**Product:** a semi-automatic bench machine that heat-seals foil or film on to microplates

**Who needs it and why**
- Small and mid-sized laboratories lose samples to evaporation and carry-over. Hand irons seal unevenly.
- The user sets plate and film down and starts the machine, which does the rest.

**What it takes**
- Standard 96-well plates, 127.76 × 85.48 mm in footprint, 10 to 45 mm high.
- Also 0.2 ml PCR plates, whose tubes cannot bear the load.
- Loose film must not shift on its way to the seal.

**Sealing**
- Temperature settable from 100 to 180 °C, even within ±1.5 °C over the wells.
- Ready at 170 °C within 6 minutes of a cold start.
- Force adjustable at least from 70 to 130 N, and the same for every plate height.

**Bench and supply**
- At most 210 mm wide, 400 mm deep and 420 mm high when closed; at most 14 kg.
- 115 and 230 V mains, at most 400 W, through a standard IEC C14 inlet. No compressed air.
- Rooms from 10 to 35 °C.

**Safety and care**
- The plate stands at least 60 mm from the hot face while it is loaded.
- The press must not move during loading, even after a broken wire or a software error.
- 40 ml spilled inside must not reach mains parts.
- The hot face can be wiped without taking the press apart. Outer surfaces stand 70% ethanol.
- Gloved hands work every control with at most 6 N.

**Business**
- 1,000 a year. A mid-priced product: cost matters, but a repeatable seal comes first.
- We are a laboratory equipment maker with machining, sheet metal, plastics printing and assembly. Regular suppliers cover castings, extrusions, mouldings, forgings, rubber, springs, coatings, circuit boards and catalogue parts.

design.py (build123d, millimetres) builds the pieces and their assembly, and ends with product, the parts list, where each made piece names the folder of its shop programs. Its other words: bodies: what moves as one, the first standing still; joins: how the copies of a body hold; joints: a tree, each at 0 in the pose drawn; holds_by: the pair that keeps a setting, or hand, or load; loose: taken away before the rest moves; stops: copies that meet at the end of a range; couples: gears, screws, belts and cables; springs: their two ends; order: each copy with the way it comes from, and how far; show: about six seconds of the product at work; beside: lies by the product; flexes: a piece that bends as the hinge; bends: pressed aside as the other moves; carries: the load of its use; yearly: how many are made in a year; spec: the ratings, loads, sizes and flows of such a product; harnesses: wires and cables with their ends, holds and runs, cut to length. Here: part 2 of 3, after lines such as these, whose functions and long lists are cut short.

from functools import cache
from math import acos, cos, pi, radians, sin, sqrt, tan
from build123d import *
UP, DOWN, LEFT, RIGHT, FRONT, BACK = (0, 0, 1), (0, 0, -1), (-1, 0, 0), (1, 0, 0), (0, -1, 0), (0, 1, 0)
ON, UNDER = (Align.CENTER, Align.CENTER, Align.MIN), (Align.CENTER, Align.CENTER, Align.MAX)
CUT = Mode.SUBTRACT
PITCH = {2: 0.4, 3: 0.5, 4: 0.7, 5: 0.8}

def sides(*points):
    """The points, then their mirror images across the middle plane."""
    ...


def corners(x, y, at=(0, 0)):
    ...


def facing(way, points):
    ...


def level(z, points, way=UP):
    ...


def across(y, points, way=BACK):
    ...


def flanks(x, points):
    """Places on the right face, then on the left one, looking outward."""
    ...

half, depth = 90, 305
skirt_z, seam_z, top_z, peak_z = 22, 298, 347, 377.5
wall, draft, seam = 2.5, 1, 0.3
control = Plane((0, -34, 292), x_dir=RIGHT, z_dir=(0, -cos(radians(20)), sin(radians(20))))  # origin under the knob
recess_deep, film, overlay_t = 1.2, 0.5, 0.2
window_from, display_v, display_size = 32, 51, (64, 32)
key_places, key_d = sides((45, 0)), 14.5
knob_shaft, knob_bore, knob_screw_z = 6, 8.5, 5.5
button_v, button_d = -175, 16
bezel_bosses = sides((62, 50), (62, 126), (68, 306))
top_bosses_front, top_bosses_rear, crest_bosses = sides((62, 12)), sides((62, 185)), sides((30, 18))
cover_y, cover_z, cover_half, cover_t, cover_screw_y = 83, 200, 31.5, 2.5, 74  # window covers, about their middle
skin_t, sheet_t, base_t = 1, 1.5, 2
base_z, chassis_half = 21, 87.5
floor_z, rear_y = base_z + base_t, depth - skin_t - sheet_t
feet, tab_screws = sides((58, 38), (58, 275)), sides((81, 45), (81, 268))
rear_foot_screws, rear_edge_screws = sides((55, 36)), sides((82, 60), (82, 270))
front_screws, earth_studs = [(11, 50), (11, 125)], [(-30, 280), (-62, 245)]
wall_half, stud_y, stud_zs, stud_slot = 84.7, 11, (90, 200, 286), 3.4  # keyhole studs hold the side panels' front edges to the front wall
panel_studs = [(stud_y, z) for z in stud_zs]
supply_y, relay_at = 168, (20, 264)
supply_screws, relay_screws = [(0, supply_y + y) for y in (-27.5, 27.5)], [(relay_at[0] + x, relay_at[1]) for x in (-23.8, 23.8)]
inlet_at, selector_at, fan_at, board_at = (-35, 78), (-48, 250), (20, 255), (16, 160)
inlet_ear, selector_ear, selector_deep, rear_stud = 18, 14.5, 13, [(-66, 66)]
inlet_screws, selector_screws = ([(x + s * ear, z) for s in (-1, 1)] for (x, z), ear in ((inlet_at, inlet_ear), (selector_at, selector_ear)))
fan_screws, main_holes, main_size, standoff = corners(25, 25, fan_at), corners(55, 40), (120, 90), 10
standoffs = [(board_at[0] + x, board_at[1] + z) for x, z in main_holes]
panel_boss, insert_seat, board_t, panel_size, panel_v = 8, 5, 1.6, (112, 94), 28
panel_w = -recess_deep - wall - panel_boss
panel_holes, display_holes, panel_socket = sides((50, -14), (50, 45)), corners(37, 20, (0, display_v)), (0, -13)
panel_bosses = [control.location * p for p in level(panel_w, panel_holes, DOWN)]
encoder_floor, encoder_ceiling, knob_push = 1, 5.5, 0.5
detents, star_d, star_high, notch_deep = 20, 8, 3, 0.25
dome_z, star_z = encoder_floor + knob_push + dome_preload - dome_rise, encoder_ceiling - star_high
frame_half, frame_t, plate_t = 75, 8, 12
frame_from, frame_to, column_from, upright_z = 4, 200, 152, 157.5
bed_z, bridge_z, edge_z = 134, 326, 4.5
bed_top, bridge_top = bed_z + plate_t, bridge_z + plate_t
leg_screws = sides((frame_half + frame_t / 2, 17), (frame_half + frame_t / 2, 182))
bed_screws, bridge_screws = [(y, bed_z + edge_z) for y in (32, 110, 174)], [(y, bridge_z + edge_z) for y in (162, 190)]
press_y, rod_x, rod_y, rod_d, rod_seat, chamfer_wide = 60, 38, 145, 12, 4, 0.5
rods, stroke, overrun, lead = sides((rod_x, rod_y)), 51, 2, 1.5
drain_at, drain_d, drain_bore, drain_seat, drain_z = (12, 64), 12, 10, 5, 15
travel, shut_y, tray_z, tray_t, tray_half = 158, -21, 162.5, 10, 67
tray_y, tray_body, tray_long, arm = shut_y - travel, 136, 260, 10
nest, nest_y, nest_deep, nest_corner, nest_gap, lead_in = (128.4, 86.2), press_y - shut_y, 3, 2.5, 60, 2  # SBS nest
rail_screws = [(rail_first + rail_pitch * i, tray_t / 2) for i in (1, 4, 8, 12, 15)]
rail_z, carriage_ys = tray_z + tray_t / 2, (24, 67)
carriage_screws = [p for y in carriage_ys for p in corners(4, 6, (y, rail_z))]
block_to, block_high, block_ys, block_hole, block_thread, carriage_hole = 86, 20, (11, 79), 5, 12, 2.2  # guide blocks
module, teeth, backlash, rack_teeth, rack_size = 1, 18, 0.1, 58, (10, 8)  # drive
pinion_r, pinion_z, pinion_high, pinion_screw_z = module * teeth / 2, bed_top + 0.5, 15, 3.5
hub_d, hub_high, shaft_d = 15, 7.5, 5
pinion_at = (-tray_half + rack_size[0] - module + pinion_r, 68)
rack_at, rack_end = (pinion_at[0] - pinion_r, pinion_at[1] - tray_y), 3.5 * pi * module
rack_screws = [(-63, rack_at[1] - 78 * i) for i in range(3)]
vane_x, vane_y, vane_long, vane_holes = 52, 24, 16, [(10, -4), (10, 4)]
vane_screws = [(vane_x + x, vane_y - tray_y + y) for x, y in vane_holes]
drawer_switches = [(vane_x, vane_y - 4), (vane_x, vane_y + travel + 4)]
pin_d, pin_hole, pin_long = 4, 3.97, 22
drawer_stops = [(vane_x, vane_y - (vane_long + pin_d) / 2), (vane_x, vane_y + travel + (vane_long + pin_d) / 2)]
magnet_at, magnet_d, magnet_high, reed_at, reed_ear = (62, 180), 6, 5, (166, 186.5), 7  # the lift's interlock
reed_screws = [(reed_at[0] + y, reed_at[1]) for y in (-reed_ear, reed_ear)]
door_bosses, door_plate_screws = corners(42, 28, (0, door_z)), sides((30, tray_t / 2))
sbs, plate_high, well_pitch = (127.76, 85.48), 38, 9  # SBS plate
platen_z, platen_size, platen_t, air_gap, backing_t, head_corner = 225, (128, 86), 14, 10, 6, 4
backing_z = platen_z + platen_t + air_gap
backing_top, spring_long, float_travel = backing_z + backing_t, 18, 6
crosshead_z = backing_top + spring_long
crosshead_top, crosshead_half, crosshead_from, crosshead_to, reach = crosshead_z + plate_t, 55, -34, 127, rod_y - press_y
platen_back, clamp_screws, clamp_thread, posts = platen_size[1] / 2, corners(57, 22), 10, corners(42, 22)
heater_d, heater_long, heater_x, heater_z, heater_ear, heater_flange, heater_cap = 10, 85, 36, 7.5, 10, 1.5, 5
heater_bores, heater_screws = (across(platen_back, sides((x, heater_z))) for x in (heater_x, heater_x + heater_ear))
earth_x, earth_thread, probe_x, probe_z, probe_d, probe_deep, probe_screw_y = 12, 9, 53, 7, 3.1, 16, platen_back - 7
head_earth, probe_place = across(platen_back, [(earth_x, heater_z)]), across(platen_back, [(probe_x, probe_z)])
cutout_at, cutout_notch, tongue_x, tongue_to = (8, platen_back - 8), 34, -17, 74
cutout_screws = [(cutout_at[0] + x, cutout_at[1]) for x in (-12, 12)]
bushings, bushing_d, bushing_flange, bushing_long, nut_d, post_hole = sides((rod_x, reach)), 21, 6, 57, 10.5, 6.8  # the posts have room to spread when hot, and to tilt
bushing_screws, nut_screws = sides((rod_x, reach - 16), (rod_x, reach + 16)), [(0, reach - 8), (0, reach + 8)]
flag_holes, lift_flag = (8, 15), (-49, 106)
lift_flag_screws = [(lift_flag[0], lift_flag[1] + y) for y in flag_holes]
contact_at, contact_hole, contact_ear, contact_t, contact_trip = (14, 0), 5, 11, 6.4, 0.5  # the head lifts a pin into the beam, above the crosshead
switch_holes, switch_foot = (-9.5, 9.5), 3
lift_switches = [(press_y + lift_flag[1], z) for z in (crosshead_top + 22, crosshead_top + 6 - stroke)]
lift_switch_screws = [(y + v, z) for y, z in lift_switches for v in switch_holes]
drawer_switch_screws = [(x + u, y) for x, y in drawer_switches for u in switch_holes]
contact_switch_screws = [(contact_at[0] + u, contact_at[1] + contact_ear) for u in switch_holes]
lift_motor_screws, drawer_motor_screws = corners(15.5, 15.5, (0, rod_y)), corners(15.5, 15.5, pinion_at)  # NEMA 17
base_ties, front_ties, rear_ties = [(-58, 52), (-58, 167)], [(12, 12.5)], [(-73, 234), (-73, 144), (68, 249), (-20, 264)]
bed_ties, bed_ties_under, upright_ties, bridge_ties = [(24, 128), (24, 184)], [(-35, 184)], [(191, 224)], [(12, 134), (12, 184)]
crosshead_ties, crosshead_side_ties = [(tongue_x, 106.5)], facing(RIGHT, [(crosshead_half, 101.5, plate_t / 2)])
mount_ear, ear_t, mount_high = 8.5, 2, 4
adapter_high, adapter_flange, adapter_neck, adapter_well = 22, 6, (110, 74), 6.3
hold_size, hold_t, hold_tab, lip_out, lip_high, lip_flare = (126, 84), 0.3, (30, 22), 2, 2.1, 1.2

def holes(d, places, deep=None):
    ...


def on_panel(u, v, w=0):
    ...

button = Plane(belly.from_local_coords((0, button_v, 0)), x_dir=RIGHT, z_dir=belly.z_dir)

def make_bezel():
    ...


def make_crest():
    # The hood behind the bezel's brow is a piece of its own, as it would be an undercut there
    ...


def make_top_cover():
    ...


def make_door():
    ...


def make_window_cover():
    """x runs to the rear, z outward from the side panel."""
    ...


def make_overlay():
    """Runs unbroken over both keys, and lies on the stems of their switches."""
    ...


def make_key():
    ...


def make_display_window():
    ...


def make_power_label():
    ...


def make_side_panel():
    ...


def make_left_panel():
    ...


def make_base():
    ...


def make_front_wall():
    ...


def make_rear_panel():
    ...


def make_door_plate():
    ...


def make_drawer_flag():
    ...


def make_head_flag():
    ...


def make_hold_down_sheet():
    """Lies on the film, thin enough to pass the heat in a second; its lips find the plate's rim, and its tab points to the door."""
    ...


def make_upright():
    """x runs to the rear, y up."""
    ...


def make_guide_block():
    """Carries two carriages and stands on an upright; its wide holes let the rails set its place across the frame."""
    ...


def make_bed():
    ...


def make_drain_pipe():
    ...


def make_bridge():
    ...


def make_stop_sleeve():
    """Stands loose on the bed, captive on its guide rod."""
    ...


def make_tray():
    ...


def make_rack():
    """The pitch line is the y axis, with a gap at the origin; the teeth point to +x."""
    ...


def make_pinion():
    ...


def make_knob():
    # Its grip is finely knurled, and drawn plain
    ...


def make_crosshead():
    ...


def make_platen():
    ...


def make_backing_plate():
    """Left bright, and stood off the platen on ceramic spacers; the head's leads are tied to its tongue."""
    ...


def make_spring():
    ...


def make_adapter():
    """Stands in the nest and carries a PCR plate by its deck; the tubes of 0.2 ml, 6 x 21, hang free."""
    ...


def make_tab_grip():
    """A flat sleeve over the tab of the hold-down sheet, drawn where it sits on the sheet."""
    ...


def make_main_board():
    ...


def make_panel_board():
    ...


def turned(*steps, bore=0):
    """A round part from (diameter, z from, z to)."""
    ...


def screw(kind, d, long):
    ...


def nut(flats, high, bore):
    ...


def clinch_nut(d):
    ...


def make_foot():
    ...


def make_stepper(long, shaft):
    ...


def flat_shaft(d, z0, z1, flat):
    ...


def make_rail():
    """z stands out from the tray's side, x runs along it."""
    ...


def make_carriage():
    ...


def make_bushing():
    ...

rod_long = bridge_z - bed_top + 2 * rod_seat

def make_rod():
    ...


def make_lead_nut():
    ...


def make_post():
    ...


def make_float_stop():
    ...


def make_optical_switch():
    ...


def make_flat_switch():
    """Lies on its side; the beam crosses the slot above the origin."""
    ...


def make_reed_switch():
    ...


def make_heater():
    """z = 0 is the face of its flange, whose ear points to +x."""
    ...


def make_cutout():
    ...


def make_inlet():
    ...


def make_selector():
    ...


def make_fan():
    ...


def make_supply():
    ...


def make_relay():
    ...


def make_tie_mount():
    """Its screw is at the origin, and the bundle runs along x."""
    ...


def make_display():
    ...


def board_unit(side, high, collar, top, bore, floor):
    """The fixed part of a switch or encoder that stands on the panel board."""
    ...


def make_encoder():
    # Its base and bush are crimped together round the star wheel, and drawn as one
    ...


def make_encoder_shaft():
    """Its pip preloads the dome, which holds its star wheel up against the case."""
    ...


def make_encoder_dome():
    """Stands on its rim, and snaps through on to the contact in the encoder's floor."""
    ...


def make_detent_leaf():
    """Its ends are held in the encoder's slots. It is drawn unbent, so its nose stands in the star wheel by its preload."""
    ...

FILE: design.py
def make_power_switch():
    with BuildPart() as switch:
        add(turned((18, 0, 2), (button_d, -28, 0)))
        chamfer(switch.edges().sort_by(Axis.Z)[-1], 1.2)
        holes(11.1, level(2, [(0, 0)]), 10.5)
    return switch.part


def make_switch_boot():
    r, grip = button_d / 2, 0.95 * button_d / 2
    with BuildPart() as boot:
        with BuildSketch(Plane.XZ):
            Polygon((grip, -16), (grip, -26), (r, -28), (r, -48), (4.5, -60), (5.5, -60), (r + 1, -48), (r + 1, -16), align=None)
        revolve()
    return boot.part


def make_microplate():
    with BuildPart() as plate:
        with BuildSketch():
            RectangleRounded(*sbs, 3.2)
        extrude(amount=2.41)
        with BuildSketch():
            RectangleRounded(124.4, 82.2, 2.5)
        extrude(amount=plate_high)
        with BuildSketch():
            RectangleRounded(122, 79.8, 1.5)
        extrude(amount=plate_high - 2, mode=CUT)
        with Locations((0, 0, plate_high)):
            Box(108.8, 72.8, plate_high - 7, align=UNDER)
        with Locations((0, 0, 7)), GridLocations(well_pitch, well_pitch, 12, 8):
            Cone(1.5, 4.2, 4, align=UNDER)
        with Locations((0, 0, 8)), GridLocations(well_pitch, well_pitch, 12, 8):
            Box(8.2, 8.2, plate_high, align=ON, mode=CUT)
    return plate.part


# Where things stand

drawer, press = Pos(0, tray_y, tray_z), Pos(0, press_y)
inside_rear, outside_rear = Plane.XZ.offset(-rear_y).location, rear_y + sheet_t
panel_top, panel_back = control.offset(panel_w).location, control.offset(panel_w - board_t).location
knob_w, key_w, key_push, button_push = 0.3, overlay_t - recess_deep, 0.3, 2.5
frame_out, platen_top, plate_z = frame_half + frame_t, platen_z + platen_t, tray_z + tray_t - nest_deep
on_platen, washer_t, disc_t = press * Pos(0, 0, platen_z), 0.4, 0.6
lead_long = crosshead_top - bed_z + 15
pinion_place, knob_place = Pos(*pinion_at, pinion_z), control.offset(knob_w).location
top_inserts = level(bridge_top, top_bosses_front + top_bosses_rear, DOWN) + level(top_z, crest_bosses, DOWN)
earth_seats = level(floor_z, earth_studs) + across(rear_y, rear_stud, FRONT)  # the stacks are drawn without the ring terminals' thickness
beside = Pos(-155, 225) * Rot(0, 0, 90)
sheet_place = beside * Pos(0, 0, adapter_high + hold_t) * Rot(0, 180, 0)


def seats(places, along):
    return [Location(Plane(p.position, x_dir=along, z_dir=p.z_axis.direction)) for p in places]


sheet_ties = seats(level(floor_z, base_ties) + level(bridge_top - sheet_t, front_ties, DOWN), BACK) + seats(across(rear_y, rear_ties, FRONT), DOWN)
plate_ties = (seats(level(bed_top, bed_ties) + level(bed_z, bed_ties_under, DOWN), BACK) + seats(facing(RIGHT, [(-frame_half, *upright_ties[0])]), DOWN)
              + seats(level(bridge_z, bridge_ties, DOWN) + [press * Pos(0, 0, crosshead_z) * p for p in level(0, crosshead_ties, DOWN) + crosshead_side_ties], BACK))
ties = sheet_ties + plate_ties


def along_side(x, y, z):
    return Location(Plane((x, y, z), x_dir=BACK, z_dir=RIGHT if x > 0 else LEFT))


def on_rear(at):
    return Location(Plane((at[0], outside_rear, at[1]), x_dir=LEFT, z_dir=BACK))


if __name__ == "__main__":
    m3, m3_long, m4_long = screw("button", 3, 6), screw("button", 3, 8), screw("button", 4, 16)
    upright, rail, carriage, rod, sleeve, bushing = make_upright(), make_rail(), make_carriage(), make_rod(), make_stop_sleeve(), make_bushing()
    optical, block, heater, spring, post, cover = make_optical_switch(), make_guide_block(), make_heater(), make_spring(), make_post(), make_window_cover()
    foot, mount, insert, pin = make_foot(), make_tie_mount(), turned((4, -4, 0), bore=3), turned((pin_d, 0, pin_long))
    toothed, toothed_m4 = turned((6, 0, washer_t), bore=3.2), turned((8, 0, 0.5), bore=4.3)
    stud = turned((5.5, -4, 0), (2.5, -6, -4), (5, -7.2, -6))
    assembly = Compound(children=[
        Location() * make_base(),  # Base-1
        *[p * clinch_nut(4) for p in level(floor_z, feet) + level(base_z, relay_screws, DOWN)],  # Base nut
        *[p * clinch_nut(3) for p in level(floor_z, tab_screws) + across(rear_y - base_t, rear_foot_screws, FRONT) + across(rear_y, rear_edge_screws, FRONT)],  # Panel nut
        *[p * foot for p in level(base_z, feet)],  # Foot
        *[p * turned((4, 0, 12)) for p in level(base_z, earth_studs) + across(outside_rear, rear_stud, FRONT)],  # Earth stud
        *[p * toothed_m4 for p in earth_seats],  # Earth washer
        *[p * Pos(0, 0, 0.5) * nut(7, 3.2, 4) for p in earth_seats],  # Earth nut
        Pos(0, supply_y, floor_z) * make_supply(),  # Power supply-1
        *[p * m3 for p in level(base_z, supply_screws, DOWN)],  # Supply screw
        Pos(*relay_at, floor_z) * make_relay(),  # Relay-1
        *[p * screw("button", 4, 8) for p in level(floor_z + 3, relay_screws)],  # Relay screw
        *[Plane.YZ.offset(x).location * upright for x in (frame_half, -frame_out)],  # Upright
        *[p * screw("button", 4, 10) for p in level(base_z, leg_screws, DOWN)],  # Leg screw
        Pos(0, 0, bed_z) * make_bed(),  # Bed-1
        *[p * m4_long for p in flanks(frame_out, bed_screws)],  # Bed screw
        Pos(*drain_at, drain_z) * make_drain_pipe(),  # Drain pipe-1
        Pos(0, 0, bridge_z) * make_bridge(),  # Bridge-1
        *[p * m4_long for p in flanks(frame_out, bridge_screws)],  # Bridge screw
        *[p * rod for p in level(bed_top - rod_seat, rods)],  # Guide rod
        *[p * screw("cap", 5, 16) for p in level(bed_z, rods, DOWN) + level(bridge_top, rods)],  # Rod screw
        *[p * sleeve for p in level(bed_top, rods)],  # Stop sleeve
        *[p * pin for p in level(bed_z, drawer_stops)],  # Stop pin
        Pos(0, rod_y, bed_z) * make_stepper(40, 8),  # Lift motor-1
        Pos(0, rod_y, bed_z) * turned((8, -20, lead_long)),  # Lead screw-1
        Pos(*pinion_at, bed_z) * make_stepper(34, shaft_d),  # Drawer motor-1
        Pos(*pinion_at, bed_z) * flat_shaft(shaft_d, -20, 24, 15),  # Motor shaft-1
        *[p * screw("cap", 3, 16) for p in level(bed_top, lift_motor_screws + drawer_motor_screws)],  # Motor screw
        pinion_place * make_pinion(),  # Pinion-1
        pinion_place * facing(RIGHT, [(7, 0, pinion_screw_z)])[0] * screw("set", 3, 5),  # Pinion set screw-1
        *[Pos(x, y, bed_top) * optical for x, y in drawer_switches],  # Drawer sensor
        *[Location(Plane((-frame_half, y, z), x_dir=BACK, z_dir=RIGHT)) * optical for y, z in lift_switches],  # Lift sensor
        seats(facing(LEFT, [(frame_half, *reed_at)]), FRONT)[0] * make_reed_switch(),  # Interlock switch-1
        *[p * m3_long for p in level(bed_top + switch_foot, drawer_switch_screws) + facing(RIGHT, [(switch_foot - frame_half, *p) for p in lift_switch_screws]) + facing(LEFT, [(frame_half - switch_foot, *p) for p in reed_screws])],  # Sensor screw

        drawer * make_tray(),  # Tray-1
        drawer * Pos(*magnet_at, tray_t - magnet_high) * turned((magnet_d, 0, magnet_high)),  # Interlock magnet-1
        *[drawer * along_side(*p) * rail for p in sides((tray_half, tray_long / 2, tray_t / 2))],  # Rail
        *[drawer * p * screw("cap", 2, 6) for p in flanks(tray_half + 2.5, rail_screws)],  # Rail screw
        *[along_side(*p) * carriage for p in sides(*[(tray_half, y, rail_z) for y in carriage_ys])],  # Carriage
        *[p * screw("cap", 2, 10) for p in flanks(frame_out, carriage_screws)],  # Carriage screw
        *[Plane.YZ.offset(x).location * block for x in (frame_half, -frame_out)],  # Guide block
        *[p * screw("cap", 4, 30) for p in level(upright_z + block_high, sides(*[(frame_half + frame_t / 2, y) for y in block_ys]))],  # Block screw
        drawer * Pos(*rack_at) * make_rack(),  # Rack-1
        *[drawer * p * screw("cap", 3, 14) for p in level(-rack_size[1], rack_screws, DOWN)],  # Rack screw
        Pos(vane_x, vane_y, tray_z) * make_drawer_flag(),  # Drawer flag-1
        *[drawer * p * m3_long for p in level(-base_t, vane_screws, DOWN)],  # Drawer flag screw
        drawer * Plane.XZ.location * make_door_plate(),  # Door plate-1
        *[drawer * p * m3_long for p in across(-base_t, door_plate_screws, FRONT)],  # Door plate screw
        drawer * make_door(),  # Door-1
        *[drawer * p * insert for p in across(-base_t, door_bosses)],  # Door insert
        *[drawer * p * m3 for p in across(0, door_bosses)],  # Door screw
        Pos(0, tray_y + nest_y, plate_z) * make_microplate(),  # Microplate-1

        on_platen * make_platen(),  # Platen-1
        *[on_platen * seats([p], way)[0] * heater for p, way in zip(heater_bores, (RIGHT, LEFT))],  # Heater
        *[on_platen * p * Pos(0, 0, heater_flange) * m3 for p in heater_screws],  # Heater screw
        on_platen * probe_place[0] * turned((probe_d - 0.04, 1 - probe_deep, 5)),  # Temperature probe-1
        on_platen * Pos(probe_x, probe_screw_y, probe_z + 4.53) * screw("set", 3, 3),  # Probe set screw-1
        press * Pos(*cutout_at, platen_top) * make_cutout(),  # Thermal cut-out-1
        *[press * p * m3 for p in level(platen_top + 1, cutout_screws)],  # Cut-out screw
        on_platen * head_earth[0] * toothed_m4,  # Head earth washer-1
        on_platen * head_earth[0] * Pos(0, 0, 0.5) * screw("button", 4, 8),  # Head earth screw-1
        *[press * p * turned((8, 0, air_gap), bore=3.2) for p in level(platen_top, clamp_screws)],  # Ceramic spacer
        press * Pos(0, 0, backing_z) * make_backing_plate(),  # Backing plate-1
        *[press * p * turned((7, 0, disc_t), bore=3.2) for p in level(backing_top, clamp_screws)],  # Platen washer
        *[press * p * screw("cap", 3, 25) for p in level(backing_top + disc_t, clamp_screws)],  # Platen screw
        press * Pos(*contact_at, crosshead_top + contact_t / 2 - contact_trip) * turned((3, -38, 0)),  # Contact pin-1
        press * Pos(*contact_at, backing_top) * nut(5.5, 2.4, 3),  # Contact nut-1
        press * Pos(0, 0, backing_top) * make_float_stop(),  # Float stop-1
        *[press * p * spring for p in level(backing_top, posts)],  # Spring
        *[press * p * post for p in level(backing_top, posts)],  # Shoulder screw
        press * Pos(0, 0, crosshead_z) * make_crosshead(),  # Crosshead-1
        press * Pos(*contact_at, crosshead_top) * make_flat_switch(),  # Contact sensor-1
        *[press * p * screw("cap", 3, 14) for p in level(crosshead_top + contact_t, contact_switch_screws)],  # Contact screw
        press * Pos(*lift_flag, crosshead_top) * Rot(0, 0, 180) * make_head_flag(),  # Head flag-1
        *[press * p * m3 for p in level(crosshead_top + sheet_t, lift_flag_screws)],  # Head flag screw
        *[Pos(x, y, crosshead_z) * bushing for x, y in rods],  # Ball bushing
        *[press * p * screw("cap", 4, 14) for p in level(crosshead_z - bushing_flange, bushing_screws, DOWN)],  # Bushing screw
        Pos(0, rod_y, crosshead_top) * make_lead_nut(),  # Lead nut-1
        *[press * p * screw("cap", 3, 10) for p in level(crosshead_top + 3.5, nut_screws)],  # Nut screw

        inside_rear * Pos(0, 0, -sheet_t) * make_rear_panel(),  # Rear panel-1
        *[p * toothed for p in across(outside_rear, rear_foot_screws) + level(base_z - skin_t, tab_screws, DOWN)],  # Bond washer
        *[p * m3 for p in across(outside_rear + washer_t, rear_foot_screws)],  # Rear screw
        on_rear(inlet_at) * make_inlet(),  # Mains inlet-1
        *[p * m3_long for p in across(outside_rear + 2.5, inlet_screws)],  # Inlet screw
        on_rear(selector_at) * Pos(0, 0, -sheet_t) * make_selector(),  # Voltage selector-1
        *[p * m3 for p in across(outside_rear, selector_screws)],  # Selector screw
        *[p * nut(5.5, 2.4, 3) for p in across(rear_y, inlet_screws, FRONT)],  # Inlet nut
        inside_rear * Pos(*fan_at) * make_fan(),  # Fan-1
        *[p * screw("button", 4, 25) for p in across(outside_rear, fan_screws)],  # Fan screw
        *[p * nut(7, 5, 4) for p in across(rear_y - 15, fan_screws, FRONT)],  # Fan nut
        *[p * turned((4.2, 0, standoff), bore=3) for p in across(outside_rear, standoffs, FRONT)],  # Standoff
        inside_rear * Pos(*board_at, standoff - sheet_t) * make_main_board(),  # Main board-1
        *[p * m3 for p in across(outside_rear - standoff - board_t, standoffs, FRONT)],  # Main board screw

        Location() * make_bezel(),  # Bezel-1
        *[p * insert for p in across(0, bezel_bosses)],  # Bezel insert
        control.offset(-recess_deep).location * make_overlay(),  # Overlay-1
        control.offset(overlay_t - recess_deep).location * make_display_window(),  # Display window-1
        *[control.offset(key_w).location * Pos(*p) * make_key() for p in key_places],  # Key
        button.location * make_power_label(),  # Power label-1
        button.location * make_power_switch(),  # Power switch-1
        button.location * turned((11, -6, 1.6)),  # Power button-1
        button.offset(-wall - 3.12).location * nut(19, 3, button_d),  # Switch nut-1
        button.location * make_switch_boot(),  # Switch boot-1
        *[p * insert for p in panel_bosses],  # Panel insert
        panel_back * make_panel_board(),  # Panel board-1
        *[panel_back * p * m3 for p in level(0, panel_holes, DOWN)],  # Panel board screw
        panel_top * Pos(0, display_v) * make_display(),  # Display-1
        *[panel_back * p * m3 for p in level(0, display_holes, DOWN)],  # Display screw
        panel_top * make_encoder(),  # Encoder-1
        panel_top * Rot(0, 0, -90) * make_encoder_shaft(),  # Encoder shaft-1
        panel_top * Pos(0, 0, dome_z) * make_encoder_dome(),  # Encoder dome-1
        *[panel_top * Pos(0, 0, star_z) * Rot(0, 0, turn) * make_detent_leaf() for turn in (0, 180)],  # Detent leaf
        knob_place * make_knob(),  # Knob-1
        knob_place * across(-8.5, [(0, knob_screw_z)], FRONT)[0] * screw("set", 3, 6),  # Knob set screw-1
        *[panel_top * Pos(*p) * board_unit(12, 3.5, 7, 4, 3.54, 1) for p in key_places],  # Key switch
        *[panel_top * Pos(*p) * turned((3.5, 1 + key_push, -recess_deep - panel_w)) for p in key_places],  # Key stem
        Location() * make_front_wall(),  # Front wall-1
        *[p * m3 for p in across(sheet_t, bezel_bosses)],  # Bezel screw
        *[p * m3_long for p in flanks(wall_half, front_screws)],  # Front screw

        Location() * make_top_cover(),  # Top cover-1
        Location() * make_crest(),  # Crest-1
        *[p * insert for p in top_inserts],  # Top insert
        *[p * m3 for p in level(top_z - wall, crest_bosses, DOWN)],  # Crest screw
        *[p * m3 for p in level(bridge_top - sheet_t, top_bosses_front, DOWN)],  # Top front screw
        *[p * screw("cap", 3, 16) for p in level(bridge_z, top_bosses_rear, DOWN)],  # Top rear screw
        Location() * make_side_panel(),  # Right panel-1
        Location() * make_left_panel(),  # Left panel-1
        *[p * m3 for p in level(base_z - skin_t - washer_t, tab_screws, DOWN) + across(depth, rear_edge_screws)],  # Side screw
        *[p * Rot(180, 0, 0) * clinch_nut(3) for p in flanks(half - skin_t, [(cover_y + cover_screw_y, cover_z)])],  # Clinch nut
        *[p * stud for p in flanks(half - skin_t, panel_studs)],  # Panel stud
        *[along_side(*p) * cover for p in sides((half, cover_y, cover_z))],  # Window cover
        *[p * screw("pan", 3, 6) for p in flanks(half + cover_t - 1.2, [(cover_y + cover_screw_y, cover_z)])],  # Cover screw
        *[p * mount for p in ties],  # Tie mount
        *[p * Pos(0, 0, ear_t) * screw("button", 3, 4) for p in sheet_ties],  # Short mount screw
        *[p * Pos(0, 0, ear_t) * m3 for p in plate_ties],  # Mount screw
        beside * make_adapter(),  # Adapter-1
        sheet_place * make_hold_down_sheet(),  # Hold-down sheet-1
        sheet_place * make_tab_grip(),  # Tab grip-1
    ])


def of(name, *numbers):
    """The copies 1 to n of a piece, or from the first number to the last."""
    return [f"{name}-{i}" for i in range(numbers[0] if len(numbers) > 1 else 1, numbers[-1] + 1)]


def put(copies, way=None, far=25):
    return {"put": [copies] if isinstance(copies, str) else copies, **({"from": list(way), "travel": far} if way else {})}


def both_sides(name, count, far=25):
    return [put(of(name, count), RIGHT, far), put(of(name, count + 1, 2 * count), LEFT, far)]


def group(name, way, far, *steps):
    return [{"group": name, "steps": list(steps)}, put("@" + name, way, far)]


def made(material, finish, folder=None, **more):
    return {"material": material, "finish": finish, **({"folder": folder} if folder else {}), **more}


def unit(name, material, finish, grams=None, *threads):
    return {"bought": name, "material": material, "finish": finish, **({"grams": grams} if grams else {}), **({"threads": list(threads)} if threads else {})}


def thread(male, d, start, end, pitch=None):
    return {"male": male, "d": d, "pitch": pitch or PITCH[d], "from": list(start), "to": list(end)}


def sockets(d, points, z0, z1):
    return [thread(False, d, (x, y, z0), (x, y, z1)) for x, y in points]


ABS, STEEL, ALU = "ABS V0", "steel DC01", "aluminium 6061-T6"
WHITE, BLUE = "#eceeee plastic", "#1c4fb0"
# The display window is tinted and the microplate milky, not opaque; the platen's coat is PTFE, and the springs are of hard-drawn wire
made_pieces = {
    "Bezel": made(ABS, WHITE), "Crest": made(ABS, WHITE), "Top cover": made(ABS, "#c9ced2 plastic"), "Door": made(ABS, WHITE),
    "Window cover": made(ABS, "#e6e7e0 plastic"),
    "Overlay": made("PET", "#d2d6da plastic", flexible=True), "Key": made("rubber PU", BLUE + " plastic"), "Display window": made("PC", "#060807 plastic"), "Power label": made("PET", "#8d9296 plastic"),
    "Right panel": made(STEEL, "#e0e2da paint"), "Left panel": made(STEEL, "#e0e2da paint"), "Rear panel": made(STEEL, "#e0e2da paint"),
    "Base": made(STEEL, "zinc steel"), "Front wall": made(STEEL, "zinc steel"), "Door plate": made(STEEL, "zinc steel"),
    "Drawer flag": made(STEEL, "zinc steel"), "Head flag": made(STEEL, "zinc steel"), "Hold-down sheet": made("copper", "copper"), "Tab grip": made("silicone", "black rubber"),
    "Upright": made(ALU, "black anodised aluminium"), "Bed": made(ALU, "black anodised aluminium"), "Bridge": made(ALU, "black anodised aluminium"), "Crosshead": made(ALU, "black anodised aluminium"),
    "Stop sleeve": made(ALU, "aluminium"), "Tray": made(ALU, "aluminium"), "Adapter": made(ALU, "aluminium"), "Knob": made(ALU, BLUE + " anodised aluminium"),
    "Guide block": made(ALU, "aluminium"), "Drain pipe": made("stainless steel 304", "stainless steel"), "Rack": made("acetal (POM)", "black plastic"), "Pinion": made("brass C360", "brass"),
    "Platen": made(ALU, "dark grey paint"), "Backing plate": made(ALU, "aluminium"),
    "Spring": made("stainless steel 304", "stainless steel"), "Main board": made("FR4", "green plastic"), "Panel board": made("FR4", "green plastic")}
standard = {
    "ISO7380 M3x6": ["Supply screw", "Door screw", "Cut-out screw", "Heater screw", "Head flag screw", "Rear screw", "Selector screw", "Main board screw", "Panel board screw",
                     "Display screw", "Bezel screw", "Crest screw", "Top front screw", "Side screw", "Mount screw"],
    "ISO7380 M3x4": ["Short mount screw"], "ISO7380 M3x8": ["Sensor screw", "Drawer flag screw", "Door plate screw", "Front screw", "Inlet screw"],
    "ISO7380 M4x8": ["Relay screw", "Head earth screw"], "ISO7380 M4x10": ["Leg screw"], "ISO7380 M4x16": ["Bed screw", "Bridge screw"],
    "ISO4762 M2x10": ["Carriage screw"], "ISO4762 M3x10": ["Nut screw"], "ISO4762 M3x14": ["Rack screw", "Contact screw"],
    "ISO4762 M3x16": ["Motor screw", "Top rear screw"], "ISO4762 M4x14": ["Bushing screw"], "ISO4762 M4x30": ["Block screw"], "ISO4762 M5x16": ["Rod screw"],
    "ISO4026 M3x3": ["Probe set screw"], "ISO4026 M3x5": ["Pinion set screw"], "ISO4026 M3x6": ["Knob set screw"], "ISO7380 M4x25": ["Fan screw"], "ISO10511 M4": ["Fan nut"],
    "ISO2338 4x22": ["Stop pin"], "INSERT M3x4": ["Door insert", "Bezel insert", "Panel insert", "Top insert"], "CLINCH M3": ["Clinch nut", "Panel nut"], "CLINCH M4": ["Base nut"],
    "STANDOFF M3x10": ["Standoff"], "STUD M4x12": ["Earth stud"], "ISO4032 M4": ["Earth nut"], "ISO4032 M3": ["Contact nut", "Inlet nut"], "MAGNET 6x5": ["Interlock magnet"]}
LIFT_MOTOR, DRAWER_MOTOR = "stepper motor NEMA 17 24 V 1.2 A 0.4 Nm with lead screw Tr8x1.5", "stepper motor NEMA 17 24 V 0.8 A 0.25 Nm"
GUIDE, ENCODER, TACTILE = "miniature ball guide size 7 x 260, stainless", f"rotary encoder 11 mm, {detents} detents of 12 N mm, with push switch 5 N", "tactile switch 12 x 12 x 10.5, 2.5 N"
POWER, OPTICAL = "latching push switch 16 mm 250 V 5 A, with earth tab", "slotted optical switch 5 V with leads"
motor_threads = sockets(3, corners(15.5, 15.5), 0, -5)
units = {
    "Rail screw": {"bought": "ISO4762 M2x6", "finish": "blackened steel"}, "Cover screw": {"bought": "ISO7045 M3x6", "finish": "blackened steel"},
    **{name: {"bought": size, "material": "stainless steel 304", "finish": "stainless steel"} for name, size in (("Platen screw", "ISO4762 M3x25"), ("Contact pin", "ROD M3x38"))},
    "Foot": unit("rubber foot 28 x 21 with M4 stud", "rubber", "black rubber", 12, thread(True, 4, (0, 0, 0), (0, 0, 6))),
    "Power supply": unit("enclosed power supply 85-264 V to 24 V 50 W", "aluminium", "aluminium", 230, *sockets(3, [(x, y - supply_y) for x, y in supply_screws], 0, 5)),
    "Relay": unit("solid-state relay 250 V 10 A, input 3-32 V", "PBT-GF30", "black plastic", 90),
    "Lift motor": unit(LIFT_MOTOR, "steel", "blackened steel", 280, *motor_threads),
    "Lead screw": unit(LIFT_MOTOR, "stainless steel 304", "stainless steel", 60, thread(True, 8, (0, 0, 3), (0, 0, lead_long), lead)),
    "Lead nut": unit("flange nut Tr8x1.5, bronze", "phosphor bronze", "brass", None, thread(False, 8, (0, 0, 3.5), (0, 0, -11.5), lead)),
    "Drawer motor": unit(DRAWER_MOTOR, "steel", "blackened steel", 220, *motor_threads), "Motor shaft": unit(DRAWER_MOTOR, "steel", "steel"),
    "Guide rod": unit(f"linear shaft 12 g6 x {rod_long}, hardened and ground, ends tapped M5", "bearing steel 100Cr6", "chrome", None, *sockets(5, [(0, 0)], 0, 12), *sockets(5, [(0, 0)], rod_long, rod_long - 12)),
    "Ball bushing": unit("long flanged linear ball bearing 12 x 21 x 57", "bearing steel 100Cr6", "steel", 100),
    "Rail": unit(GUIDE, "stainless steel 440C", "stainless steel"), "Carriage": unit(GUIDE, "stainless steel 440C", "stainless steel", 10, *sockets(2, corners(4, 6), 8, 5.4)),
    "Shoulder screw": unit("precision shoulder screw 6 x 30, thread M5 x 6, stainless", "stainless steel 304", "stainless steel", None, thread(True, 5, (0, 0, 0), (0, 0, -6))),
    "Float stop": unit("hexagon spacer M3 x 12, male-female, stainless", "stainless steel 304", "stainless steel", None, thread(True, 3, (0, 0, 0), (0, 0, -6))),
    **{name: unit(OPTICAL, "PC", "black plastic", 2) for name in ("Drawer sensor", "Lift sensor")},
    "Contact sensor": unit("flat slotted optical switch 5 V, slot 5, with leads", "PBT-GF30", "black plastic", 3),
    "Interlock switch": unit("reed switch 23 x 14 x 6, normally open, with leads", "PA6-GF30", "black plastic", 3),
    "Heater": unit("cartridge heater 10 x 85, 115 V 140 W, with flange and leads", "stainless steel 304", "stainless steel", 30),
    "Ceramic spacer": unit("steatite spacer 3.2 x 8 x 10", "ceramic steatite", "white plastic"),
    "Platen washer": unit("conical spring washer DIN 6796 for M3, stainless", "stainless spring steel 301", "stainless steel"),  # drawn pressed flat
    "Temperature probe": unit("Pt100 probe 3 x 20, 300 C, with leads", "stainless steel 304", "stainless steel"),
    "Thermal cut-out": unit("ceramic thermal cut-out 240 C 250 V 10 A, with leads", "ceramic steatite", "white plastic", 6),
    "Mains inlet": unit("mains inlet IEC C14 250 V with fuse 5 x 20 T3.15 A", "PA6-GF30", "black plastic", 20),
    "Voltage selector": unit("voltage selector 115/230 V 6 A, series or parallel", "PA6-GF30", "black plastic", 8, *sockets(3, sides((selector_ear, 0)), 0, -3)),
    "Fan": unit("fan 60 x 15, 24 V 1.5 W", "PBT-GF30", "black plastic", 35),
    "Power switch": unit(POWER, "stainless steel 304", "chrome", 15, thread(True, button_d, (0, 0, 0), (0, 0, -14), 1)),
    "Power button": unit(POWER, "stainless steel 304", "stainless steel", 2),
    "Switch nut": unit("panel nut M16x1", "brass C360", "chrome", None, thread(False, button_d, (0, 0, 0), (0, 0, 3), 1)),
    "Display": unit("OLED display module 2.7 in 128 x 64, 3.3 V 0.5 W", "FR4", "black plastic", 25, *sockets(3, corners(37, 20), 0, 4.2)),
    "Encoder": unit(ENCODER, "zinc", "zinc steel", 4), "Encoder shaft": unit(ENCODER, "aluminium", "aluminium"),
    **{name: {**unit(ENCODER, "stainless spring steel 301", "stainless steel"), "flexible": True} for name in ("Encoder dome", "Detent leaf")},
    "Key switch": unit(TACTILE, "PA6", "black plastic"), "Key stem": unit(TACTILE, "PA6", "black plastic"),
    "Switch boot": unit("insulating boot for a 16 mm switch", "silicone", "black rubber"),
    **{name: unit("toothed lock washer DIN 6798 A4.3", "spring steel", "zinc steel") for name in ("Earth washer", "Head earth washer")},
    # Bond washers earth the side and rear panels to the base, at bare screw seats
    "Bond washer": unit("toothed lock washer DIN 6798 A3.2", "spring steel", "zinc steel"),
    "Panel stud": unit("keyhole weld stud 5.5 x 4, grooved for 1.5 sheet", "mild steel S235", "steel"),
    "Tie mount": unit("cable tie mount for an M3 screw, heat-stabilised", "PA6", "white plastic"),
    "Microplate": {**unit("96 deep-well microplate, SBS", "PP", "#e3e4e2 plastic", 90), "prop": True}}

panel_out, panel_in, panel_down = tuple(control.z_dir), tuple(-control.z_dir), tuple(-control.y_dir)
button_out, button_in = tuple(button.z_dir), tuple(-button.z_dir)
drawer_ratio, lift_ratio = 2 * pi * pinion_r / 360, lead / 360
touch = platen_z - plate_z - plate_high
detent_pairs = [[leaf, "Encoder shaft-1"] for leaf in of("Detent leaf", 2)]


# Wiring

wiring_step = "Door screw-4"


def end(copy, by, at, out, row=None, pitch=None):
    return {"on": copy, "by": by, "at": list(at), "out": list(out), **({"row": list(row)} if row else {}), **({"pitch": pitch} if pitch else {})}


def forks(copy, out, *screws):
    middle = [sum(c) / len(screws) for c in zip(*screws)]
    return end(copy, "fork", middle, out, UP) | {"pins": {str(i): list(p) for i, p in enumerate(screws, 1)}}


def plug(ref, board="Main board-1", **more):
    return {"board": board, "ref": ref, **more}


def harness(name, ends, runs, wires, lift=2, after=wiring_step, **more_holds):
    """A hold named t3 is a tie on the third tie mount; the bundle lies lift above it."""
    stops = {stop for run in runs for stop in (run["via"] if isinstance(run, dict) else run) if isinstance(stop, str)}
    holds = {f"t{i}": {"tie": f"Tie mount-{i}", "at": list((p * Pos(mount_ear, 0, mount_high + lift)).position), "along": list(p.x_axis.direction), "after": wiring_step}
             for i, p in enumerate(ties, 1) if f"t{i}" in stops}
    return {"name": name, "after": after, "ends": ends, "holds": holds | more_holds, "runs": runs, "wires": wires}


def sleeved(*via):
    return {"via": list(via), "cover": "sleeve"}


def inline(mate, out):
    """A half of the plug pair that parts the hot head from the mains loom."""
    return {"by": "Mini-Fit 2x2", "at": [rear_ties[0][0], rear_y - 12, 182], "out": list(out), "row": list(RIGHT), "mates": mate, "after": wiring_step}


def sensor_wires(sensor, signal, first):
    return [[net, f"board.{first + i}", f"{sensor}.{i + 1}", f"AWG26 silicone {colour}", 0.02] for i, (net, colour) in enumerate([("+5V", "red"), ("GND", "black"), (signal, "white")])]


def coil_wires(drive, amps):
    return [[f"{drive}_{net}", f"board.{i}", f"motor.{i}", f"AWG24 {colour}", amps] for i, (net, colour) in enumerate(zip(("1B", "1A", "2A", "2B"), ("black", "green", "red", "blue")), 1)]


supply_terminals = [(x, supply_y + 43, floor_z + 16) for x in (-28.5, -19, -9.5, 19, 9.5)]  # L, N, earth, plus, minus
relay_terminals = [(x, y, floor_z + 22) for x, y in corners(23, 12.5, relay_at)]  # input, then load
switch_tabs = {str(i): list(button.from_local_coords((u, v, -28))) for i, (u, v) in enumerate([(-3.5, 2), (3.5, 2), (0, -4.5)], 1)}
platen_rear = press_y + platen_back
harnesses = [
    harness("Earth", {"inlet": end("Mains inlet-1", "spade 4.8", (inlet_at[0], outside_rear - 20, inlet_at[1] - 8), FRONT),
                      "stud": end("Earth stud-1", "ring M4", (*earth_studs[0], floor_z), FRONT, UP)},
            [["inlet", 75, "stud"]], [["PE", "inlet.1", "stud.1", "0.75 mm2 green-yellow"]]),
    harness("Mains",
            {"inlet": end("Mains inlet-1", "spade 4.8", (inlet_at[0], outside_rear - 20, inlet_at[1] + 8), FRONT, RIGHT, 14),
             "switch": end("Power switch-1", "spade 2.8", button.offset(-28).origin, button_in, RIGHT) | {"pins": switch_tabs},
             "supply": forks("Power supply-1", BACK, *supply_terminals[:3]),
             "relay": forks("Relay-1", LEFT, *relay_terminals[2:]),
             "stud": end("Earth stud-2", "ring M4", (*earth_studs[1], floor_z), FRONT, UP),
             "rear": end("Earth stud-3", "ring M4", earth_seats[2].position, UP, FRONT),
             "head": inline("Head.plug", DOWN)},
            [["switch", 130, [0, 35, 85], "t1", 118, "t2", 80, "fork"], ["supply", 42, "fork"], ["stud", 50, "fork"], ["fork", 43, "riser"], ["relay", 80, "riser"], ["inlet", 40, "riser"], ["rear", 85, "riser"],
             ["riser", 75, "t5", 38, "head"]],
            [["L", "inlet.1", "switch.1", "0.75 mm2 brown", 2.7], ["L_ON", "switch.2", "supply.1", "0.75 mm2 brown", 2.7], ["L_ON", "supply.1", "relay.1", "0.75 mm2 brown", 2.4],
             ["N", "inlet.2", "supply.2", "0.75 mm2 blue", 2.7], ["N", "supply.2", "head.2", "0.75 mm2 blue", 2.4], ["L_HEAT", "relay.2", "head.1", "0.75 mm2 red", 2.4],
             *[["PE", a, b, "0.75 mm2 green-yellow"] for a, b in (("stud.1", "supply.3"), ("supply.3", "switch.3"), ("stud.1", "rear.1"), ("stud.1", "head.3"))]],
            lift=3, fork={"at": [-46, 236, 62], "along": [0, 1, 2]}, riser={"at": [-52, 248, 100], "along": [0, 0, 1]}),
    harness("Head",
            {"plug": inline("Mains.head", UP),
             "selector": end("Voltage selector-1", "spade 2.8", (selector_at[0], rear_y - selector_deep, selector_at[1]), FRONT, RIGHT, 5.5) | {"after": wiring_step},
             **{name: end(f"Heater-{i}", "lead", (x, platen_rear + heater_cap, platen_z + heater_z), BACK, UP, 3) for i, (name, x) in enumerate((("right", heater_x), ("left", -heater_x)), 1)},
             "cutout": end("Thermal cut-out-1", "lead", (cutout_at[0], platen_rear, platen_top + 8), BACK, RIGHT, 4),
             "platen": end("Platen-1", "ring M4", (earth_x, platen_rear, platen_z + heater_z), LEFT, BACK)},
            [["plug", 35, "t4"], ["t4", 85, "selector"], sleeved("t4", 165, "t14"), sleeved("t14", 55, "tongue"),
             ["tongue", 70, "right"], ["tongue", 34, "left"], ["tongue", 38, "cutout"], ["tongue", 37, "platen"]],
            [["L_HEAT", "plug.1", "cutout.1", "AWG20 PTFE red", 2.4], ["HALF_1A", "cutout.2", "selector.1", "AWG20 PTFE red", 2.4], ["N", "plug.2", "selector.4", "AWG20 PTFE blue", 2.4],
             *[[net, f"selector.{i}", lead, "AWG22 PTFE white", 1.2] for i, (net, lead) in enumerate((("HALF_1A", "right.1"), ("HALF_1B", "right.2"), ("HALF_2A", "left.1"), ("N", "left.2")), 1)],
             ["PE", "plug.3", "platen.1", "AWG18 PTFE green-yellow"]],
            lift=3.6, after="Shoulder screw-4", tongue={"tie": "Backing plate-1", "at": [tongue_x, press_y + tongue_to - 8, backing_z - 3.6], "along": list(BACK)}),
    harness("24 V", {"board": plug("J1"), "supply": forks("Power supply-1", BACK, *supply_terminals[3:])},
            [["board", 115, "supply"]], [["VIN", "board.1", "supply.1", "AWG20 red", 2], ["GND", "board.2", "supply.2", "AWG20 black", 2]]),

    harness("Relay", {"board": plug("J4"), "relay": forks("Relay-1", RIGHT, *relay_terminals[:2])},
            [["board", 115, "relay"]], [["+5V", "board.1", "relay.1", "AWG24 orange", 0.01], ["HEAT_LOW", "board.2", "relay.2", "AWG24 grey", 0.01]]),
    harness("Interlock", {"board": plug("J11"), "reed": end("Interlock switch-1", "lead", (frame_half - 3, reed_at[0] + 11.5, reed_at[1] - 7), BACK, UP, 1.5)},
            [["reed", 115, [70, 230, 192], "board"]], [["+3V3", "board.1", "reed.1", "AWG26 yellow", 0.01], ["LOCK", "board.3", "reed.2", "AWG26 yellow", 0.01]]),
    harness("Fan", {"board": plug("J5"), "fan": end("Fan-1", "lead", (fan_at[0] - 18, rear_y - 12, fan_at[1] - 30), DOWN, RIGHT, 1.5)},
            [["board", 50, "fan"]], [["+24V", "board.1", "fan.1", "AWG26 red", 0.06], ["FAN_LOW", "board.2", "fan.2", "AWG26 black", 0.06]]),
    harness("Drawer motor", {"board": plug("J2", keyed="marked DRAWER"), "motor": end("Drawer motor-1", "lead", (pinion_at[0], pinion_at[1] + 21.15, bed_z - 28), BACK, RIGHT, 2)},
            [["board", 100, "t10", 110, "motor"]], coil_wires("DRAWER", 0.8)),
    harness("Lift motor", {"board": plug("J3", keyed="marked LIFT"), "motor": end("Lift motor-1", "lead", (0, rod_y + 21.15, bed_z - 34), BACK, RIGHT, 2)},
            [["board", 130, "motor"]], coil_wires("LIFT", 1.2)),
    harness("Drawer sensors", {"board": plug("J6"), **{name: end(f"Drawer sensor-{i}", "lead", (x - 12.5, y, bed_top + 1.5), LEFT, BACK, 1.5)
                                                       for i, (name, (x, y)) in enumerate(zip(("out", "shut"), drawer_switches), 1)}},
            [["out", 130, "t8", 58, "t9", 30, "fork", 85, "board"], ["shut", 45, "fork"]], sensor_wires("out", "OUT", 1) + sensor_wires("shut", "SHUT", 4),
            fork={"at": [32, 222, 153], "along": [0, 1, 0]}),
    harness("Lift sensors", {"board": plug("J7"), **{name: end(f"Lift sensor-{i}", "lead", (1.5 - frame_half, y + 12.5, z), BACK, UP, 1.5)
                                                     for i, (name, (y, z)) in enumerate(zip(("up", "down"), lift_switches), 1)}},
            [["up", 100, "t11", 125, "board"], ["down", 30, "t11"]], sensor_wires("up", "LIFT_UP", 1) + sensor_wires("down", "LIFT_DOWN", 4)),
    harness("Head signals", {"board": plug("J8"), "probe": end("Temperature probe-1", "lead", (probe_x, platen_rear + 5, platen_z + probe_z), BACK, RIGHT, 1.2),
                             "contact": end("Contact sensor-1", "lead", (contact_at[0], press_y + contact_at[1] + 19, crosshead_top + contact_t / 2), BACK, RIGHT, 1.5)},
            [["probe", 88, "t15"], ["contact", 120, [58, 120, 292], "t15"], sleeved("t15", 155, "t6"), ["t6", 65, "board"]],
            sensor_wires("contact", "CONTACT", 1) + [["RTD_RETURN", "board.4", "probe.1", "AWG26 PTFE white", 0.01], ["RTD", "board.5", "probe.2", "AWG26 PTFE red", 0.01]]),
    harness("Panel", {"board": plug("J9"), "panel": plug("J1", "Panel board-1")}, [{"via": ["panel", 85, "t3", 125, "t12", 52, "t13", 145, "t7", 100, "board"], "cover": "grey sleeve"}],
            [[net, f"board.{i}", f"panel.{i}", "AWG26 grey", 0.15 if i < 3 else 0.01] for i, net in enumerate("+3V3 GND SDA SCL OPEN RUN ENC_SW ENC_B ENC_A".split(), 1)])]


# What the user does

def press_act(act, joint, copy, at, curve, by):
    return {"act": act, "joint": joint, "from": 0, "to": curve[-1][0], "grip": copy, "at": list(at), "hold": "Base-1", "by": [by], "curve": curve, "source": "usual for such switches"}


def key_act(act, joint, i):
    return press_act(act, joint, f"Key-{i}", on_panel(*key_places[i - 1], key_w + film), [[0, 0], [0.15, 3], [0.25, 2.2], [key_push, 3.7]], "the switch's own dome, and the film over it")


def plate_act(act, start, stop):
    weight = 0.9 if stop > start else -0.9
    return {"act": act, "joint": "plate", "from": start, "to": stop, "grip": "Microplate-1", "at": [0, tray_y + nest_y, plate_z + 25], "hold": "Tray-1",
            "by": [], "curve": [[start, weight], [stop, weight]], "source": "worked"}


product = {
    "name": "Semi-automatic microplate heat sealer",
    "yearly": 1000,
    "pieces": {**{name: {"folder": name.lower().replace(" ", "_").replace("-", "_"), **piece} for name, piece in made_pieces.items()},
               **{name: {"bought": size} for size, names in standard.items() for name in names}, **units},
    "bodies": {
        "frame": [],
        "pinion": ["Motor shaft-1", "Pinion-1", "Pinion set screw-1"],
        "drawer": ["Tray-1", "Interlock magnet-1", *of("Rail", 2), *of("Rail screw", 10), "Rack-1", *of("Rack screw", 3), "Drawer flag-1", *of("Drawer flag screw", 2),
                   "Door plate-1", *of("Door plate screw", 2), "Door-1", *of("Door insert", 4), *of("Door screw", 4)],
        "plate": ["Microplate-1"], "sheet": ["Hold-down sheet-1", "Tab grip-1"],
        "lead screw": ["Lead screw-1"],
        "crosshead": ["Crosshead-1", *of("Ball bushing", 2), *of("Bushing screw", 4), "Lead nut-1", *of("Nut screw", 2), "Head flag-1", *of("Head flag screw", 2),
                      "Contact sensor-1", *of("Contact screw", 2), *of("Spring", 4), *of("Tie mount", 14, 15), *of("Mount screw", 7, 8)],
        "head": ["Platen-1", *of("Heater", 2), *of("Heater screw", 2), "Temperature probe-1", "Probe set screw-1", "Thermal cut-out-1", *of("Cut-out screw", 2),
                 "Head earth screw-1", "Head earth washer-1", *of("Ceramic spacer", 4), "Backing plate-1", *of("Platen washer", 4), *of("Platen screw", 4),
                 "Contact pin-1", "Contact nut-1", "Float stop-1", *of("Shoulder screw", 4)],
        "knob": ["Knob-1", "Encoder shaft-1", "Knob set screw-1"],
        "run key": ["Key-1", "Key stem-1"], "open key": ["Key-2", "Key stem-2"], "power button": ["Power button-1"]},
    # Set screws, and the screws of drawer and press, also take thread locker
    "joins": [*[[c, "Base-1", "press"] for c in of("Earth stud", 2) + of("Base nut", 6) + of("Panel nut", 6)],
              *[[c, "Rear panel-1", "press"] for c in of("Standoff", 4) + of("Panel nut", 7, 10) + ["Earth stud-3"]],
              ["Clinch nut-1", "Right panel-1", "press"], ["Clinch nut-2", "Left panel-1", "press"],
              *[[c, "Right panel-1", "weld"] for c in of("Panel stud", 3)], *[[c, "Left panel-1", "weld"] for c in of("Panel stud", 4, 6)],
              *[[c, "Bed-1", "press"] for c in of("Stop pin", 2)],
              # The knurled inserts are melted in hot, not pressed cold
              *[[c, "Door-1", "press"] for c in of("Door insert", 4)], *[[c, "Bezel-1", "press"] for c in of("Bezel insert", 6) + of("Panel insert", 4)],
              *[[c, "Top cover-1", "press"] for c in of("Top insert", 4)], *[[c, "Crest-1", "press"] for c in of("Top insert", 5, 6)],
              *[[c, "Panel board-1", "solder"] for c in ("Encoder-1", "Key switch-1", "Key switch-2", "Display-1")],
              ["Overlay-1", "Bezel-1", "glue"], *[[c, "Overlay-1", "glue"] for c in ["Display window-1", *of("Key", 2)]], ["Power label-1", "Bezel-1", "glue"],
              ["Drain pipe-1", "Bed-1", "glue"], ["Interlock magnet-1", "Tray-1", "glue"], ["Tab grip-1", "Hold-down sheet-1", "glue"], ["Switch boot-1", "Power switch-1", "press"]],
    "joints": [
        {"name": "drawer motor", "type": "hinge", "on": "frame", "moves": "pinion", "at": [*pinion_at, bed_z], "axis": DOWN, "range": [0, travel / drawer_ratio]},
        {"name": "drawer", "type": "slide", "on": "frame", "moves": "drawer", "at": [0, carriage_ys[0], rail_z], "axis": BACK, "range": [0, travel]},
        {"name": "plate", "type": "slide", "on": "drawer", "moves": "plate", "at": [0, tray_y + nest_y, plate_z], "axis": UP, "range": [0, 215], "loose": True},
        {"name": "sheet", "type": "slide", "on": "frame", "moves": "sheet", "at": tuple(sheet_place.position), "axis": UP, "range": [0, 50], "loose": True},
        {"name": "lift motor", "type": "hinge", "on": "frame", "moves": "lead screw", "at": [0, rod_y, bed_z], "axis": UP, "range": [-overrun / lift_ratio, stroke / lift_ratio]},
        {"name": "lift", "type": "slide", "on": "frame", "moves": "crosshead", "at": [0, rod_y, crosshead_top], "axis": DOWN, "range": [-overrun, stroke]},
        # The plate pushes the head up against its springs; the head also tilts a little, to lie flat
        {"name": "float", "type": "slide", "on": "crosshead", "moves": "head", "at": [0, press_y, crosshead_z], "axis": UP, "range": [0, float_travel]},
        {"name": "knob", "type": "turn-slide", "on": "frame", "moves": "knob", "at": on_panel(0, 0), "axis": panel_in, "range": [0, knob_push], "holds_by": detent_pairs[0]},
        # Pad and overlay dish together, and push the switch's stem
        *[{"name": name, "type": "slide", "on": "frame", "moves": name, "at": on_panel(*at), "axis": panel_in, "range": [0, key_push], "flexes": key}
          for name, key, at in zip(("run key", "open key"), of("Key", 2), key_places)],
        {"name": "power", "type": "slide", "on": "frame", "moves": "power button", "at": tuple(button.origin), "axis": button_in, "range": [0, button_push]}],
    "stops": [{"joint": "drawer", "at": 0, "between": ["Drawer flag-1", "Stop pin-1"]}, {"joint": "drawer", "at": travel, "between": ["Drawer flag-1", "Stop pin-2"]},
              {"joint": "lift", "at": -overrun, "between": ["Ball bushing-1", "Bridge-1"]}, {"joint": "lift", "at": stroke, "between": ["Ball bushing-1", "Stop sleeve-1"]},
              {"joint": "float", "at": 0, "between": ["Shoulder screw-1", "Crosshead-1"]}, {"joint": "float", "at": float_travel, "between": ["Float stop-1", "Crosshead-1"]}],
    "bends": [*[["Overlay-1", key] for key in of("Key", 2)], ["Encoder dome-1", "Encoder shaft-1"], *detent_pairs],
    "couples": [{"follows": "drawer", "drive": "drawer motor", "ratio": drawer_ratio, "between": ["Rack-1", "Pinion-1"]},
                {"follows": "lift", "drive": "lift motor", "ratio": lift_ratio, "between": ["Lead nut-1", "Lead screw-1"]}],
    "springs": [{"copy": c, "from": ["head", [x, press_y + y, backing_top]], "to": ["crosshead", [x, press_y + y, crosshead_z]]} for c, (x, y) in zip(of("Spring", 4), posts)],
    "harnesses": harnesses,
    "beside": ["Adapter-1", "Hold-down sheet-1", "Tab grip-1"],
    "order": [
        put("Base-1"), put(of("Earth stud", 2) + of("Base nut", 5, 6), DOWN), put(of("Base nut", 4) + of("Panel nut", 4), UP), put(of("Panel nut", 5, 6), FRONT),
        put(of("Foot", 4), DOWN), put(of("Tie mount", 2), UP), put(of("Short mount screw", 2), UP),
        put(["Power supply-1", "Relay-1"], UP, 40), put(of("Supply screw", 2), DOWN), put(of("Relay screw", 2), UP),
        *group("press", UP, 60,
               put("Bed-1"), put(of("Stop pin", 2) + of("Guide rod", 2) + of("Drawer sensor", 2) + of("Tie mount", 8, 9), UP), put(of("Rod screw", 2) + ["Tie mount-10"], DOWN),
               put(of("Sensor screw", 4) + of("Mount screw", 2), UP), put("Mount screw-3", DOWN), put(["Lift motor-1", "Lead screw-1"], DOWN, 180),
               put(["Drawer motor-1", "Motor shaft-1"], DOWN, 40), put("Pinion-1", UP), put("Pinion set screw-1", RIGHT), put(of("Motor screw", 8), UP),
               *group("left upright", LEFT, 30, put("Upright-2"), put(of("Lift sensor", 2) + ["Tie mount-11"], RIGHT), put(of("Sensor screw", 5, 8) + ["Mount screw-4"], RIGHT)),
               *group("right upright", RIGHT, 30, put("Upright-1"), put("Interlock switch-1", LEFT), put(of("Sensor screw", 9, 10), LEFT)), *both_sides("Bed screw", 3),
               *group("tray", UP, 60,
                      put("Tray-1"), put("Interlock magnet-1", UP), put(["Rail-1", *of("Carriage", 2)], RIGHT), put(["Rail-2", *of("Carriage", 3, 4)], LEFT), *both_sides("Rail screw", 5),
                      *both_sides("Guide block", 1), *both_sides("Carriage screw", 8),
                      put(["Rack-1", "Drawer flag-1"], DOWN), put(of("Rack screw", 3) + of("Drawer flag screw", 2), DOWN)),
               put(of("Block screw", 4), UP, 40), put(of("Stop sleeve", 2), UP, 200),
               # The head comes down as the lead screw is turned into its nut
               *group("head", UP, 130,
                      put("Platen-1"), put(["Temperature probe-1", *of("Heater", 2)], BACK, 90), put(of("Heater screw", 2), BACK),
                      put(["Probe set screw-1", "Thermal cut-out-1", *of("Ceramic spacer", 4)], UP), put(of("Cut-out screw", 2), UP),
                      *group("backing", UP, 25, put("Backing plate-1"), put(["Float stop-1", "Contact pin-1"], UP), put("Contact nut-1", UP, 40)),
                      put(of("Platen washer", 4), UP), put(of("Platen screw", 4) + of("Spring", 4), UP, 35),
                      *group("crosshead", UP, 40,
                             put("Crosshead-1"), put(of("Ball bushing", 2) + ["Tie mount-14"], DOWN, 60), put(of("Bushing screw", 4) + ["Mount screw-7"], DOWN),
                             put(["Lead nut-1", "Head flag-1", "Contact sensor-1"], UP), put(of("Nut screw", 2) + of("Head flag screw", 2) + of("Contact screw", 2), UP),
                             put("Tie mount-15", RIGHT), put("Mount screw-8", RIGHT)),
                      put(of("Shoulder screw", 4), UP, 45), put("Head earth washer-1", BACK, 90), put("Head earth screw-1", BACK, 90)),
               *group("bridge", UP, 25, put("Bridge-1"), put(of("Tie mount", 12, 13), DOWN), put(of("Mount screw", 5, 6), DOWN)),
               put(of("Rod screw", 3, 4), UP), *both_sides("Bridge screw", 2)),
        put(of("Leg screw", 4), DOWN), put("Drain pipe-1", DOWN, 130),
        *group("rear", BACK, 50,
               put("Rear panel-1"), put(of("Panel nut", 7, 10), FRONT), put(of("Standoff", 4) + ["Mains inlet-1", "Earth stud-3"], BACK, 30),
               put(["Voltage selector-1", "Fan-1", "Main board-1", *of("Tie mount", 4, 7)], FRONT), put(of("Inlet screw", 2) + of("Selector screw", 2) + of("Fan screw", 4), BACK, 30),
               put(of("Main board screw", 4) + of("Inlet nut", 2) + of("Fan nut", 4) + of("Short mount screw", 4, 7), FRONT)),
        put(of("Bond washer", 2), BACK), put(of("Rear screw", 2), BACK),
        *group("front", FRONT, 210,
               put("Bezel-1"), put(of("Bezel insert", 6), BACK), put("Power label-1", button_out),
               put(["Power switch-1", "Power button-1"], button_out, 40), put("Switch nut-1", button_in, 40),
               put(of("Panel insert", 4), panel_in),
               *group("panel", panel_in, 50,
                      put("Panel board-1"), put(["Encoder-1", "Encoder shaft-1", "Encoder dome-1", *of("Detent leaf", 2), *of("Key switch", 2), *of("Key stem", 2), "Display-1"], panel_out),
                      put(of("Display screw", 4), panel_in)),
               put(of("Panel board screw", 4), panel_in), put("Overlay-1", panel_out), put(["Display window-1", *of("Key", 2)], panel_out),
               put("Knob-1", panel_out), put("Knob set screw-1", panel_down, 20),
               *group("wall", BACK, 25, put("Front wall-1"), put("Tie mount-3", DOWN), put("Short mount screw-3", DOWN)), put(of("Bezel screw", 6), BACK)),
        *both_sides("Front screw", 2),
        put("Door plate-1", FRONT), put(of("Door plate screw", 2), FRONT),
